We sell kitchen tools through supermarkets and homeware shops, and need a winged corkscrew: a screw turned by a knob, and two arms that are pressed down to draw the cork.
Our buyers open a bottle or two a week at home and find a straight pull too hard.

1. Volume: 100,000 a year.
2. It must fit still-wine bottles with the EN 12726 cork mouth: bore 18.5 mm, lip 27 to 30 mm across. Corks are 24 mm across before bottling and 38 to 49 mm long.
3. A dry cork resists with up to 450 N. Neither hand should have to press with more than 70 N.
4. One press of the arms must lift the cork by at least 30 mm. What is left may be eased out by hand.
5. The tool must sit centred on the bottle before the screw's point reaches the cork. The point must not stick out when the tool is closed.
6. The screw must not wind itself back out of the cork during the pull.
7. Some people keep turning after the screw is fully in. The tool must take 3 N·m at the knob, either way, without damage.
8. No metal may bear on the glass.
9. The user must be able to take hold of the drawn cork and free it without another tool.
10. Closed, it must fit a carton measuring 195 x 80 x 60 mm inside, with the knob at any angle.
11. Mass: 400 g at most.
12. It must not rust or stain from wine, wet hands and washing up by hand.
13. The maker is a die caster of household metalware. Its lathes have no thread-whirling head.

---

**What the cork and the hands ask**

The worst case is a dry cork at 450 N. Two arms share it, so each carries 225 N where it drives the screw's stem. The hands also press down on the tool, so the bottle's lip carries up to 450 + 2 × 70 = 590 N. Turning adds 3 N·m through the stem and the joint to the screw. Heights below are above the table on which the tool stands.

**Design decisions**

1. **Rings serve as the rack.** The stem has to turn while the screw goes in, and be lifted by the arms afterwards. Seven rings at 6.5 mm pitch show the same profile at every angle, so the stem spins freely between two toothed arms. A flat rack would give the teeth a wider contact, but it must not turn. It would need a swivel that carries 450 N, with more pieces and more height. The rings win, at the price of a small contact spot on each tooth.

2. **The sector has a pitch radius of 14.5 mm.** Fourteen teeth to the full circle give 14 × 6.5 / 2π = 14.5 mm. The arms swing 136.5 degrees, so the stem moves 34.5 mm. With the hand centred 72 mm from the pivot, on the outer half of the grip, each hand gives 225 × 14.5 / 72 = 45 N before friction. To lift a 49 mm cork right out, the radius would have to be 20.6 mm. The hand force would then be 64 N before friction, and the tool about 92 mm wide, too wide for the carton. The largest sector that fits 80 mm has a radius of about 17.5 mm. It still leaves part of a 49 mm cork in the bottle and uses up the margin on hand force.

3. **The arm is zinc, 6 mm thick at the teeth.** A tooth loaded at its tip has a lever of 4.2 mm and a root about 3.5 mm wide: 225 × 4.2 / (6 × 3.5² / 6) = 77 MPa. The alloy yields at about 220 MPa. Fillets of 0.9 mm ease the root.

4. **The body is one hollow cone.** It is 40 mm across at the base and 108 mm high. Pivots sit 18.7 mm either side of the axis at a height of 93.8 mm, each between two cheeks 2.25 mm thick. The wall grows from 1.8 mm at the top of the hollow to 2.8 mm just above the shoulder that takes the pull. Two windows, about 24 mm wide and 43 mm high, let finger and thumb hold the cork.

5. **The stem is guided over 37 mm.** Its 10.7 mm rings and boss run in an 11 mm bore. Four ribs carry that bore down to a height of 72 mm, which steadies the boss as the screw starts.

6. **The stem is zinc, the worm steel.** One turned steel piece would mean cutting seven rings from bar and would still need a joint to a wide knob. Instead the stem is cast with its knob. The thinnest part of its ringed length, the 5.9 mm core, sees 16 × 3000 / (π × 5.9³) = 74 MPa in shear at 3 N·m. The knob is 53 mm wide, so 3 N·m takes 57 N at each end.

7. **A cross pin joins the two.** The worm's 5.4 mm spigot enters a 5.5 mm socket and a 3 x 10 mm spring pin goes through both. At 3 N·m and 450 N together each shear plane carries √(550² + 225²) = 594 N, or about 100 MPa on the zinc. The pin ends inside the 10.7 mm boss, so it can't scrape the bore.

8. **The worm holds by friction.** It is 7.3 mm across with a pitch of 8.5 mm, so the stem's travel takes about four turns. Under 450 N the cork tries to unwind it with 450 × 8.5 / 2π = 609 N·mm. Friction in the cork and on the rings must hold more than that, so the worm gets a black oxide finish and no non-stick coat, and it stays free of grease.

9. **A plastic cone seats the bottle.** A flat seat wide enough for a 30 mm lip lets a 27 mm lip sit 1.5 mm off centre. A 45 degree cone from 32 to 25 mm centres both, and the cork passes through the 25 mm opening. The ring is polypropylene and bears on the body's shoulder over about 84 mm²: 590 / 84 = 7 MPa.

10. **The stops need no extra pieces.** Going in, a flare on the stem's neck meets the body's collar. Coming out, the silicone grips land on the cone.

**Making the pieces**

- **Body:** hot-chamber die casting, with a long core from below and a slide for each arm slot. This asks for draft of 1.2 degrees on core, slots and windows, and for stock in the bore, which is reamed. Pivot holes are drilled in line. Plated with copper, nickel and chrome.
- **Stem:** die cast, parted along its axis. The ring faces taper from 2.6 to 2.1 mm thick so that they leave the die. Socket drilled and reamed, cross drilled, plated.
- **Arms:** die cast with finished teeth, parted in the middle plane. Bore drilled and reamed, plated. One casting serves both sides.
- **Worm:** 420 stainless steel. The blank is cold headed with its spigot. Without a whirling head the flute is chased on the lathe, with the thin core held in a back rest. Then cross drilled, hardened to 48 HRC, tumbled and blackened.
- **Grips:** silicone, compression moulded onto the plated arms and through three slots in each.
- **Rivets:** cold headed from stainless wire, with a shoulder and a hollow tail.
- **Seat ring:** injection moulded in two halves without slides.
- **Bought:** the ISO 8752 spring pin.

**Putting it together**

1. Seat the worm in the stem, line up the holes and drive the pin.
2. Grease rings, teeth and pivots with food-grade grease. Keep the worm dry.
3. Lower the stem into the body, worm first.
4. Slide in both arms, with their grips on, so that they mesh with the same groove.
5. Push the rivets in from the front and curl their tails at the back. The stem is now captive.
6. Press the seat ring into the base.
7. Work the tool through its stroke.

**Check against the brief**

1. 100,000 a year: casting, heading and moulding suit it, but the output isn't shown yet. Chasing the worm is the slow step, at an estimated 1.6 minutes each, or about 2,700 machine hours a year, which the maker has to confirm.
2. Bottle and cork: met. The cone takes lips of 27 to 30 mm and the passage is 25 mm.
3. Hand force: to be tested. It is 45 N before friction and an estimated 57 N at the worst point of the mesh. A hand at the grip's middle, 60 mm out, needs 225 × 14.5 / 60 = 54 N before friction, and in proportion 54 × 57 / 45 = 68 N at that worst point. If the test passes 70 N, the sector must shrink within the spare lift.
4. Lift of 30 mm: met, with 34.5 mm, or about 33.8 mm after tooth play.
5. Centred first, point covered: met while a hand holds the arms down, as nothing latches them. The point is then 9.5 mm inside, 8.8 mm with tooth play. The seating cone ends at 8 mm. Released arms can let the point down, so this stays open: add a catch, or ask the buyer whether holding them will do.
6. No unwinding: to be tested on tight and loose corks.
7. 3 N·m: the stem and pinned joint meet it by the sums above. The worm's 2 mm core alone would see 16 × 3000 / (π × 2³) = 1,910 MPa, too much for the steel. What the flight adds has to be worked out, and the core thickened if that falls short, before the worm is tested.
8. No metal on glass: met. Only the plastic ring bears on it.
9. Freeing the cork: met, through the windows. They start at 18 mm and the drawn cork reaches about 40 mm, which bares 22 mm of it.
10. Carton: met. Closed, the tool is about 176 mm high with play and 68 mm wide, and the knob sweeps 53 mm.
11. Mass: estimated at 329 g, to be weighed.
12. Rust and stains: to be tested.

Weak spots:

- Long corks need a last pull by hand, about 11 mm for a 49 mm cork after an extra half turn at the stop.
- The knob passes the raised arms closely, so there is little room for fingers there. They can be pinched: the knob must get narrower or the arms swing less.
- At the rated pull the ring edges already bed into the teeth. Wear at two bottles a week is to be tested, and the contact widened if it grows.
- If one hand does all the work, the tooth stress doubles to 154 MPa before the notch at the root is counted, which leaves a thin margin. The notch has to be worked out, and the teeth thickened if they would yield.

design.py (build123d, millimetres) builds the pieces and their assembly, and ends with product, the parts list, where each made piece names the folder of its shop programs. Its other words: bodies: what moves as one, the first standing still; joins: how the copies of a body hold; joints: a tree, each at 0 in the pose drawn; holds_by: the pair that keeps a setting, or hand, or load; lifted: off the floor for this move; stops: copies that meet at the end of a range; couples: gears, screws, belts and cables; order: each copy with the way it comes from, and how far; show: about six seconds of the product at work; set: formed after fitting; yearly: how many are made in a year; spec: the ratings, loads, sizes and flows of such a product.

FILE: design.py
"""Winged corkscrew: a ringed stem and its worm, lifted by two toothed arms in a die-cast cone."""
import math

from build123d import *


# Body; heights are above the floor
base_d, rim_z, body_top = 40, 0.9, 109
belly_z, belly_r, cone_angle = 35.6, 290, 10.1  # the upright skirt bends into the cone
wall, shoulder_d = 1.8, 34.4  # the wall thickens down to the shoulder that takes the cork's pull
guide_d, guide_bottom, flare_bottom = 11, 93, 83  # bore that guides the rings
guide_foot, guide_lead, guide_rib_t = 72, 4, 1.4  # four ribs carry the bore down to the stem's boss
window_bottom, window_top, window_w, window_lean = 18, 60.5, 23.4, 9
window_top_r, window_corner_r, window_edge_r = 7.4, 9, 0.4
pivot_x, pivot_z = 18.7, 93.8
ear_t, ear_edge_r, ear_blend_r = 11.5, 1.2, 0.4
ear_corners = [(3, 106.9), (14, 103.3, 25), (36, 101.5, 9.4), (15.8, 72.2, 25), (13.7, 61), (3, 61)]
slot_bottom, slot_top = 64, 106
slot_w = 7  # at the pivot
die_draft, core_draft = 1.5, 1.2
cast_stock = 0.3  # a side at the wide end of a cored bore; the draft adds to it

# Seat ring, for the EN 12726 cork mouth of a wine bottle: lip 27 to 30, bore 18.5, cork 24
flange_d, flange_t = 39, 0.7
seat_d, seat_top = 37, 13
band_top, seat_chamfer = 4, 0.4  # the body's cast bore is parallel up to here
band_tight, band_lead = 0.25, 1.6  # the ring's press band in that bore
mouth_d, lip_d, passage_d, passage_z = 33, 32, 25, 8  # a 45 degree cone from lip_d to the cork's passage centres the lip
seat_wall, cone_t, passage_lead, seat_play = 2, 2.5, 1, 0.3
gussets, gusset_t = 12, 1.4  # behind the cone

# Stem
ring_d, core_d, ring_pitch, top_ring_z = 10.7, 5.9, 6.5, 127
ring_root_t, ring_rim_t = 2.6, 2.1
rings = 7
boss_bottom, socket_d, socket_depth = 62, 5.5, 16
neck_d, neck_top, flat_bottom, flat_angle = 10.8, 142.6, 136.5, 21
flare_z, flare_h = 138.9, 0.45  # the neck flares at 45 degrees into the knob
knob_w, knob_h, knob_z = 53, 31.4, 155.2
knob_t = 6
dish_w, dish_h, dish_x = 33.6, 19.4, -5
dish_depth = 1.8  # the back has the same dish
dimple_r, dimple_depth, dimple_z = 3.5, 2.2, 136.5  # thins the neck from behind
border_gap, border_r, border_depth = 1, 0.6, 0.35

# Worm, right-handed
worm_d, worm_core_d, worm_pitch, crest_w = 7.3, 2, 8.5, 0.3
flute_r, shank_bottom = 3.5, 43.3
flute_top, flute_end_angle = 43, 170  # the flute runs out at the left, against the shank
point_z, point_l, point_d = 5, 7, 0.4  # with the arms down the point is behind the bottle's lip
spigot_l, spigot_play = 15, 0.1
cross_d, cross_l, cross_z, cross_wall, cross_slit = 3, 10, 70, 0.6, 0.4  # ISO 8752 spring pin through boss and spigot, 3.4 when free

# Arm, along x from its pivot, with y outward
arm_lean, arms_down = 22, -17.8  # from upright; and from there until the grips lie on the body
teeth_round, tip_r, root_r, tooth_tip_w, tooth_root_w = 14, 15.2, 11, 2.3, 3.7
tooth_fillet = 0.9
teeth = 8
arm_t, hub_d, hub_play = 6, 8, 0.4
blade_corners = [(0, 0), (0.5, 10.3), (2.1, 15, 0.6), (6.8, 13.7, 10), (15, 7.6, 11), (36, 11.4), (36, -3.6), (0, -6.4)]
crease_at, crease_angle = (22, 1.8), -52
step_l, step_h, step_slope = 0.7, 0.7, 3  # past the crease the blade steps up, then swells to the grip
arm_edge_r = 0.4
cuff_at, cuff_r = (56, 14.5), 28  # the arc on which the grip meets the blade
tang_t, handle_taper = 6, 0.7  # tang and grip thin by this angle from their thickness at x = 0
tang_corners = [(27, -2.4), (86, -2.2, 1.5), (86, 1.8, 1.5), (58, 6.8, 150), (27, 8.8)]
key_places, key_l, key_w = [(42, 2.7), (54, 2.1), (66, 1.2)], 8, 3.5  # slots through which the grip is moulded

# Grip
grip_corners = [(22, -4), (89.3, -3.8, 3), (89.3, 2.8, 3), (60, 8.4, 200), (32, 10.7, 20), (22, 9.3)]
grip_t, grip_edge_r = 9.6, 1.6  # thickness
bevel_y, bevel_angle = -1.9, 35  # a facet along the inner edge
pad_at, pad_l, pad_h, pad_w = (34.5, 10.1), 7, 1.4, 4  # a low thumb pad on the outer edge

# Rivet
head_d, head_h = 6, 1.5
pin_d, tail_d, pin_play = 4, 3, 0.1
hollow_d, hollow_depth, curl_d, curl_h = 2, 1, 4.2, 0.6

cork_pull = 450  # newtons, for a dry cork

tooth_step = 360 / teeth_round
lift_per_degree = ring_pitch / tooth_step
ring_zs = [top_ring_z - k * ring_pitch for k in range(rings)]
neck_bottom = top_ring_z + ring_pitch - ring_root_t / 2
boss_top = ring_zs[-1] - ring_pitch + ring_root_t / 2
first_tooth = 270 - arm_lean - (top_ring_z + ring_pitch / 2 - pivot_z) / lift_per_degree  # in mesh with the rings
sink = flare_z + (guide_d - neck_d) / 2 - body_top  # until the neck's flare meets the collar
arms_up = sink / lift_per_degree
flute_half = math.sqrt(flute_r ** 2 - (flute_r - (worm_d - worm_core_d) / 2) ** 2)
flute_flat = worm_pitch - crest_w - 2 * flute_half
spigot_r, spigot_top = (socket_d - spigot_play) / 2, boss_bottom + spigot_l
shank_corners = [(worm_d / 2, boss_bottom), (spigot_r, boss_bottom + worm_d / 2 - spigot_r), (spigot_r, spigot_top - 1),
                 (spigot_r - 0.4, spigot_top), (0, spigot_top)]
shoulder_l = (ear_t + slot_w) / 2


def tan(degrees):
    return math.tan(math.radians(degrees))


def outline(corners):
    """A face through corners (x, y) or (x, y, radius)."""
    if sum(a[0] * b[1] - a[1] * b[0] for a, b in zip(corners, corners[1:] + corners[:1])) < 0:
        corners = corners[::-1]
    face = Face(Wire.make_polygon([c[:2] for c in corners]))
    for x, y, radius in (c for c in corners if len(c) == 3):
        face = face.fillet_2d(radius, [face.vertices().sort_by_distance((x, y, 0))[0]])
    return face


def cone_r(z):
    """The body's radius on its straight upper part."""
    return base_d / 2 - (z - belly_z) * tan(cone_angle)


def seat_r(z):
    """The radius of the body's bore for the seat ring, on its drafted part."""
    return seat_d / 2 - (z - band_top) * tan(core_draft)


def make_core():
    """The room inside the body as it is cast, with grooves for the four guide ribs."""
    guide_r = guide_d / 2 - cast_stock
    top_r, lead_z = guide_r - (body_top - guide_foot) * tan(core_draft), guide_foot - guide_lead
    with BuildPart() as core:
        with BuildSketch(Plane.XZ):
            with BuildLine():
                belly = TangentArc((shoulder_d / 2, seat_top), (cone_r(flare_bottom) - wall, flare_bottom), tangent=(-tan(core_draft), 1))
                Polyline(belly @ 1, (top_r, guide_bottom), (0, guide_bottom), (0, rim_z), (seat_d / 2 + seat_chamfer, rim_z),
                         (seat_d / 2, rim_z + seat_chamfer), (seat_d / 2, band_top), (seat_r(seat_top), seat_top), belly @ 0)
            make_face()
        revolve(axis=Axis.Z)
        with BuildSketch(Plane.XY.offset(lead_z)), PolarLocations(base_d / 4, 4, 45):
            Rectangle(base_d / 3, guide_rib_t)
        extrude(amount=guide_bottom - lead_z, taper=-core_draft, mode=Mode.SUBTRACT)
        with BuildSketch(Plane.XZ):
            add(outline([(0, lead_z), (guide_r + guide_lead, lead_z), (guide_r, guide_foot), (top_r, body_top), (0, body_top)]))
        revolve(axis=Axis.Z)
    return core.part


def make_slot(reach=32):
    """The room between the cheeks of the right ear; it widens outward."""
    with BuildPart() as slot:
        for x in (2, reach):
            with BuildSketch(Plane.YZ.offset(x)):
                grow = 2 * (x - pivot_x) * tan(core_draft)
                with Locations((0, (slot_top + slot_bottom) / 2)):
                    RectangleRounded(slot_w + grow, slot_top - slot_bottom + grow + 0.4, 0.5)
        loft()
    return slot.part


def make_body_outside():
    """The cone with its ears and windows, before it is cored."""
    with BuildPart() as ear:
        with BuildSketch():
            add(outline(ear_corners))
        extrude(amount=ear_t / 2, taper=die_draft)
        fillet(ear.faces().sort_by(Axis.Z)[-1].edges(), ear_edge_r)
        mirror(about=Plane.XY)
    with BuildPart() as window:
        with BuildSketch(Plane.XZ):
            with BuildLine():
                corner = CenterArc((window_w / 2 - window_corner_r, window_bottom + window_corner_r), window_corner_r, -90, 90 + window_lean)
                crown = CenterArc((0, window_top - window_top_r), window_top_r, window_lean, 90 - window_lean)
                Line(corner @ 1, crown @ 0)
                Line((0, window_bottom), corner @ 0)
                mirror(about=Plane.YZ)
            make_face()
        extrude(amount=base_d / 2 + 1, taper=-core_draft)
        mirror(about=Plane.XZ)
    with BuildPart() as body:
        with BuildSketch(Plane.XZ):
            add(outline([(0, rim_z), (base_d / 2, rim_z, 0.4), (base_d / 2, belly_z, belly_r), (cone_r(body_top), body_top, 0.5), (0, body_top)]))
        revolve(axis=Axis.Z)
        with PolarLocations(0, 2):
            add(ear.part, rotation=(90, 0, 0))
        fillet(body.edges(Select.NEW), ear_blend_r)
        add(window.part, mode=Mode.SUBTRACT)
        fillet(body.edges(Select.NEW), window_edge_r)
    return body.part


def make_body():
    with BuildPart() as body:
        add(make_body_outside())
        add(make_core(), mode=Mode.SUBTRACT)
        with PolarLocations(0, 2):
            add(make_slot(), mode=Mode.SUBTRACT)
        Hole(guide_d / 2)
        for d, depth in ((pin_d, ear_t), (tail_d, -ear_t)):  # front cheeks, rear cheeks
            with BuildSketch(Plane.XZ), Locations((pivot_x, pivot_z), (-pivot_x, pivot_z)):
                Circle(d / 2)
            extrude(amount=depth, mode=Mode.SUBTRACT)
    return body.part


def make_seat_ring():
    """A cone for the bottle's lip in a sleeve, whose top bears on the body's shoulder; a press band keeps it in."""
    outer, band, inner = seat_r(seat_top) - seat_play / 2, (seat_d + band_tight) / 2, passage_d / 2
    cone_z = passage_z - (lip_d - passage_d) / 2
    crest = (inner + passage_lead, passage_z - passage_lead + cone_t * math.sqrt(2))
    valley = (lip_d / 2, cone_z + cone_t * math.sqrt(2))
    with BuildPart() as gusset:
        with BuildSketch(Plane.XZ):
            add(outline([crest, (outer - seat_wall / 2, seat_top), (outer - seat_wall / 2, passage_z - 1), (crest[0], passage_z)]))
        extrude(amount=gusset_t / 2, both=True)
    with BuildPart() as ring:
        with BuildSketch(Plane.XZ):
            add(outline([(mouth_d / 2, 0, 0.4), (flange_d / 2, 0), (flange_d / 2, flange_t), (band, flange_t, 0.4), (band, band_top - band_lead / 2),
                         ((seat_d - seat_play) / 2, band_top + band_lead / 2), (outer, seat_top, 0.2),
                         (outer - seat_wall, seat_top, 0.3), (*valley, 0.6), (*crest, 0.5), (inner, crest[1] - passage_lead, 1),
                         (inner, passage_z, 0.5), (lip_d / 2, cone_z, 1)]))
        revolve(axis=Axis.Z)
        with PolarLocations(0, gussets):
            add(gusset.part)
    return ring.part


def make_knob():
    """An oval cushion about the origin, with a bordered dish in each face."""
    land_w, land_h = dish_w + 4 * border_gap, dish_h + 4 * border_gap
    dish_r = (dish_h ** 2 / 4 + dish_depth ** 2) / (2 * dish_depth)
    with BuildPart() as dish:
        with BuildSketch(Plane.XY), Locations((dish_x, -knob_t / 2 + dish_depth - dish_r)):
            Ellipse(dish_r * dish_w / dish_h, dish_r)
            Rectangle(4 * dish_r, 2 * dish_r, align=(Align.CENTER, Align.MIN), mode=Mode.INTERSECT)
        revolve(axis=Axis((0, -knob_t / 2 + dish_depth - dish_r, 0), (1, 0, 0)))
    with BuildPart() as border:
        with BuildLine(Plane.XZ.offset(knob_t / 2 + border_r - border_depth)):
            EllipticalCenterArc((dish_x, 0), dish_w / 2 + border_gap, dish_h / 2 + border_gap, arc_size=360)
        with BuildSketch(Plane.XY), Locations((dish_x + dish_w / 2 + border_gap, -knob_t / 2 - border_r + border_depth)):
            Circle(border_r)
        sweep()
    with BuildPart() as knob:
        for inward, height in ((1, -1), (0.75, -0.93), (0, 0), (0.75, 0.93), (1, 1)):
            with BuildSketch(Plane.XZ.offset(height * knob_t / 2)), Locations((dish_x * inward, 0)):
                Ellipse((knob_w + (land_w - knob_w) * inward) / 2, (knob_h + (land_h - knob_h) * inward) / 2)
        loft()
        add([dish.part, border.part], mode=Mode.SUBTRACT)
        mirror([dish.part, border.part], about=Plane.XZ, mode=Mode.SUBTRACT)
    return knob.part


def make_stem_casting():
    """The stem without its socket."""
    rim, core, cone = ring_d / 2, core_d / 2, (ring_root_t - ring_rim_t) / 2
    corners = [(0, boss_bottom), (rim, boss_bottom, 0.5), (rim, boss_top - cone, 0.5), (core, boss_top, 0.4)]
    for z in reversed(ring_zs):
        corners += [(core, z - ring_root_t / 2, 0.4), (rim, z - ring_rim_t / 2, 0.5), (rim, z + ring_rim_t / 2, 0.5), (core, z + ring_root_t / 2, 0.4)]
    corners += [(core, neck_bottom, 0.4), (rim, neck_bottom + cone, 0.5), (neck_d / 2, flare_z, 0.4),
                (neck_d / 2 + flare_h, flare_z + flare_h, 0.8), (neck_d / 2, neck_top - cone, 0.3), (0, neck_top)]
    with BuildPart() as stem:
        with BuildSketch(Plane.XZ):
            add(outline(corners))
        revolve(axis=Axis.Z)
        for side in (1, -1):
            split(bisect_by=Plane((0, side * ring_d / 2, flat_bottom), z_dir=(0, -side, -tan(flat_angle))))
        with Locations((0, 0, knob_z)):
            add(make_knob())
        with Locations((0, ring_d / 2 - dimple_depth + dimple_r, dimple_z)):
            Sphere(dimple_r, mode=Mode.SUBTRACT)
    return stem.part


def make_stem():
    """Knob, neck, rings and boss, with the worm's socket and the hole for its pin."""
    with BuildPart() as stem:
        add(make_stem_casting())
        with BuildSketch(Plane.XZ):
            end = boss_bottom + socket_depth
            add(outline([(0, boss_bottom), (worm_d / 2, boss_bottom), (socket_d / 2, boss_bottom + (worm_d - socket_d) / 2),
                         (socket_d / 2, end), (0, end + socket_d / 2 * tan(31))]))
        revolve(axis=Axis.Z, mode=Mode.SUBTRACT)
        with Locations(Plane.XZ.shift_origin((0, 0, cross_z))):
            Hole(cross_d / 2)
    return stem.part


def make_worm():
    """Point, flute, shank and spigot; its conical shoulder seats in the socket's mouth, which sets the height of the pin's hole."""
    with BuildPart() as turn:
        with BuildLine():
            Helix(worm_pitch, worm_pitch, worm_d / 2)
        with BuildSketch(Plane.XZ):
            with Locations((worm_core_d / 2 + flute_r, 0)):
                SlotCenterToCenter(flute_flat, 2 * flute_r, rotation=90)
            Rectangle(worm_d + 0.2, 2 * worm_pitch, mode=Mode.INTERSECT)
        sweep(is_frenet=True)
    with BuildPart() as worm:
        with BuildSketch(Plane.XZ):
            add(outline([(0, point_z), (point_d / 2, point_z), (worm_d / 2, point_z + point_l), (worm_d / 2, shank_bottom), (0, shank_bottom)]))
        revolve(axis=Axis.Z)
        for k in range(1, 6):
            with Locations(Location((0, 0, flute_top - k * worm_pitch), (0, 0, flute_end_angle))):
                add(turn.part, mode=Mode.SUBTRACT)
        with BuildSketch(Plane.XZ):
            add(outline([(0, shank_bottom), (worm_d / 2, shank_bottom), *shank_corners]))
        revolve(axis=Axis.Z)
        with Locations(Plane.XZ.shift_origin((0, 0, cross_z))):
            Hole(cross_d / 2)
    return worm.part


def make_spring_pin():
    """A slit tube as fitted, about the origin."""
    with BuildPart() as pin:
        Cylinder(cross_d / 2, cross_l)
        chamfer(pin.edges().filter_by(GeomType.CIRCLE), cross_wall / 2)
        Hole(cross_d / 2 - cross_wall)
        Box(cross_slit, cross_d, cross_l, align=(Align.CENTER, Align.MIN, Align.CENTER), mode=Mode.SUBTRACT)
    return pin.part


def handle_face(thickness):
    """The plane of the upper face of tang or grip."""
    return Plane((0, 0, thickness / 2), x_dir=(1, 0, -tan(handle_taper)), z_dir=(tan(handle_taper), 0, 1))


def make_tang():
    """The blade's end inside the grip, with its slots."""
    with BuildPart() as tang:
        with BuildSketch():
            add(outline(tang_corners))
        extrude(amount=tang_t / 2, taper=die_draft)
        split(bisect_by=handle_face(tang_t), keep=Keep.BOTTOM)
        fillet(tang.faces().sort_by(Axis.Z)[-1].edges(), 0.6)
        with BuildSketch(), Locations(key_places):
            SlotOverall(key_l, key_w, rotation=-3)
        extrude(amount=tang_t / 2, taper=-2 * die_draft, mode=Mode.SUBTRACT)
        mirror(about=Plane.XY)
    return tang.part


def make_arm_casting():
    crease = Vector(1, 0).rotate(Axis.Z, crease_angle)
    hub_t = slot_w - hub_d * tan(core_draft) - hub_play
    with BuildPart() as arm:
        with BuildSketch() as plan:
            add(outline(blade_corners))
            with Locations(cuff_at):
                Circle(cuff_r, mode=Mode.SUBTRACT)
            Circle(root_r)
            with PolarLocations(0, teeth, first_tooth, teeth * tooth_step):
                add(outline([(root_r - 0.4, -tooth_root_w / 2), (tip_r, -tooth_tip_w / 2, 0.6),
                             (tip_r, tooth_tip_w / 2, 0.6), (root_r - 0.4, tooth_root_w / 2)]))
            fillet([v for v in plan.vertices() if abs(math.hypot(v.X, v.Y) - root_r) < 0.01], tooth_fillet)
        extrude(amount=grip_t / 2, dir=(0, 0, 1))
        draft(arm.faces().sort_by(Axis.Z)[1:-1], Plane.XY, die_draft)
        with BuildSketch(Plane(crease_at, x_dir=crease.rotate(Axis.Z, 90), z_dir=crease)):
            add(outline([(-50, arm_t / 2), (0, arm_t / 2, 0.5), (step_l, arm_t / 2 + step_h),
                         (20, arm_t / 2 + step_h + 20 * tan(step_slope)), (20, grip_t), (-50, grip_t)]))
        extrude(amount=50, both=True, mode=Mode.SUBTRACT)
        rim = arm.edges().filter_by(Axis(crease_at, crease), reverse=True)
        fillet([e for e in rim if e.bounding_box().min.Z > 0.1], arm_edge_r)
        with BuildSketch(Plane.XY.offset(arm_t / 2)):
            Circle(hub_d / 2)
        extrude(amount=(hub_t - arm_t) / 2, taper=30)
        mirror(about=Plane.XY)
        add(make_tang())
    return arm.part


def make_arm():
    with BuildPart() as arm:
        add(make_arm_casting())
        Hole(pin_d / 2)
    return arm.part


def make_grip():
    with BuildPart() as grip:
        with BuildSketch():
            add(outline(grip_corners))
        extrude(amount=grip_t / 2, taper=die_draft)
        split(bisect_by=handle_face(grip_t), keep=Keep.BOTTOM)
        fillet(grip.faces().sort_by(Axis.Z)[-1].edges(), grip_edge_r)
        split(bisect_by=Plane((0, bevel_y, grip_t / 2), z_dir=(tan(handle_taper), -tan(bevel_angle), 1)), keep=Keep.BOTTOM)
        mirror(about=Plane.XY)
        with BuildSketch(), Locations(pad_at):
            Ellipse(pad_l / 2, pad_h / 2, rotation=-3)
        extrude(amount=pad_w / 2, both=True)
        with BuildSketch():
            with Locations(cuff_at):
                Circle(cuff_r)
                Rectangle(100, 2 * cuff_r, align=(Align.MIN, Align.CENTER))
        extrude(amount=grip_t, both=True, mode=Mode.INTERSECT)
        add(make_tang(), mode=Mode.SUBTRACT)
    return grip.part


def make_rivet():
    """A shoulder rivet as set: the head stands on z = 0, the hollow tail is curled over the rear cheek."""
    pin_r, tail_r = (pin_d - pin_play) / 2, (tail_d - pin_play) / 2
    with BuildPart() as rivet:
        with BuildSketch(Plane.XZ):
            add(outline([(0, 0), (pin_r, 0), (pin_r, -shoulder_l), (tail_r, -shoulder_l), (tail_r, -ear_t), (curl_d / 2, -ear_t),
                         (curl_d / 2, -ear_t - curl_h, 0.5), (hollow_d / 2, -ear_t - curl_h, 0.5),
                         (hollow_d / 2, hollow_depth - ear_t), (0, hollow_depth - ear_t)]))
            with BuildLine():
                rim = Polyline((0, head_h), (0, 0), (head_d / 2, 0), (head_d / 2, 0.3))
                TangentArc(rim @ 0, rim @ 1, tangent=(1, 0))
            make_face()
        revolve(axis=Axis.Z)
    return rivet.part


if __name__ == "__main__":
    arm, grip, rivet = make_arm(), make_grip(), make_rivet()
    right = Pos(pivot_x, 0, pivot_z) * Rot(90, 0, arm_lean - 90)
    left = Rot(0, 0, 180) * right
    assembly = Compound(children=[
        Location() * make_body(),  # Body-1
        Location() * make_seat_ring(),  # Seat ring-1
        Location() * make_stem(),  # Stem-1
        Location() * make_worm(),  # Worm-1
        Location((0, 0, cross_z), (90, 0, 0)) * make_spring_pin(),  # Spring pin-1
        right * arm,  # Arm-1
        left * arm,  # Arm-2
        right * grip,  # Grip-1
        left * grip,  # Grip-2
        *[Location((x, -ear_t / 2, pivot_z), (90, 0, 0)) * rivet for x in (pivot_x, -pivot_x)],  # Rivet
    ])

product = {
    "name": "Winged corkscrew",
    "yearly": 100000,
    "pieces": {
        "Body": {"folder": "body", "material": "zinc", "finish": "satin chrome"},
        "Stem": {"folder": "stem", "material": "zinc", "finish": "satin chrome"},
        "Arm": {"folder": "arm", "material": "zinc", "finish": "satin chrome"},
        "Worm": {"folder": "worm", "material": "stainless steel 420", "finish": "blackened steel"},  # its friction in the cork keeps it from unwinding
        "Spring pin": {"bought": "ISO 8752 spring pin 3x10", "material": "stainless spring steel 301", "finish": "stainless steel", "grams": 0.35},
        "Grip": {"folder": "grip", "material": "silicone", "finish": "black rubber"},
        # The rivet's wire is 304Cu, the soft heading grade
        "Rivet": {"folder": "rivet", "material": "stainless steel 304", "finish": "stainless steel", "set": True},
        "Seat ring": {"folder": "seat_ring", "material": "PP", "finish": "black plastic"},
    },
    "bodies": {"frame": ["Body-1", "Seat ring-1", "Rivet-1", "Rivet-2"], "stem": ["Stem-1", "Worm-1", "Spring pin-1"],
               "right arm": ["Arm-1", "Grip-1"], "left arm": ["Arm-2", "Grip-2"]},
    "joins": [["Seat ring-1", "Body-1", "press"], ["Spring pin-1", "Stem-1", "press"], ["Spring pin-1", "Worm-1", "press"],
              ["Grip-1", "Arm-1", "overmould"], ["Grip-2", "Arm-2", "overmould"],
              ["Rivet-1", "Body-1", "stake"], ["Rivet-2", "Body-1", "stake"]],
    "joints": [  # "lifted": for these moves it stands on a bottle's lip, with the worm in the cork
        {"name": "right", "type": "hinge", "on": "frame", "moves": "right arm", "at": [pivot_x, 0, pivot_z], "axis": [0, -1, 0],
         "range": [arms_down, arms_up], "holds_by": "hand", "lifted": True},
        {"name": "left", "type": "hinge", "on": "frame", "moves": "left arm", "at": [-pivot_x, 0, pivot_z], "axis": [0, 1, 0],
         "range": [arms_down, arms_up], "holds_by": "hand", "lifted": True},
        {"name": "stem", "type": "turn-slide", "on": "frame", "moves": "stem", "at": [0, 0, body_top], "axis": [0, 0, -1],
         "range": [arms_down * lift_per_degree, sink], "holds_by": "hand", "lifted": True},
    ],
    # Rings, teeth and pivots run in food-grade grease.
    "couples": [{"follows": "stem.slide", "drive": "right", "ratio": lift_per_degree, "between": ["Stem-1", "Arm-1"]},
                {"follows": "left", "drive": "stem.slide", "ratio": 1 / lift_per_degree, "between": ["Arm-2", "Stem-1"]}],
    "stops": [{"joint": "right", "at": arms_up, "between": ["Stem-1", "Body-1"]},
              {"joint": "right", "at": arms_down, "between": ["Grip-1", "Body-1"]},
              {"joint": "left", "at": arms_down, "between": ["Grip-2", "Body-1"]}],

    "order": [
        {"put": ["Body-1"]},
        {"group": "screw", "steps": [{"put": ["Worm-1"]}, {"put": ["Stem-1"], "from": [0, 0, 1], "travel": 20},
                                     {"put": ["Spring pin-1"], "from": [0, -1, 0], "travel": 12}]},
        {"put": ["@screw"], "from": [0, 0, 1], "travel": 115},
        # The grips are on the arms from their mould
        {"group": "right wing", "steps": [{"put": ["Arm-1"]}, {"put": ["Grip-1"], "from": [tan(arm_lean), 0, -1], "travel": 62}]},
        {"put": ["@right wing"], "from": [1, 0, 0], "travel": 35},
        {"group": "left wing", "steps": [{"put": ["Arm-2"]}, {"put": ["Grip-2"], "from": [-tan(arm_lean), 0, -1], "travel": 62}]},
        {"put": ["@left wing"], "from": [-1, 0, 0], "travel": 35},
        {"put": ["Rivet-1", "Rivet-2"], "from": [0, -1, 0], "travel": 16},
        {"put": ["Seat ring-1"], "from": [0, 0, -1], "travel": 16},
    ],
    "spec": {"size": [109, base_d, 171],
             "work": [{"drive": "right", "by": "hand", "out": "stem.slide", "travel": 34, "newtons": cork_pull}],
             "loads": [{"on": "Worm-1", "newtons": cork_pull, "way": [0, 0, -1]}, {"joint": "stem.turn", "newton_metres": 3},
                       {"joint": "right", "newtons": 60}, {"joint": "left", "newtons": 60}]},
    "show": [{"move": {"right": arms_down}, "seconds": 0.6},
             {"move": {"right": arms_up, "stem.turn": 1440}, "seconds": 3.4, "steady": True},
             {"move": {"right": arms_down}, "seconds": 1.6},
             {"move": {"right": 0}, "seconds": 0.5}],
}
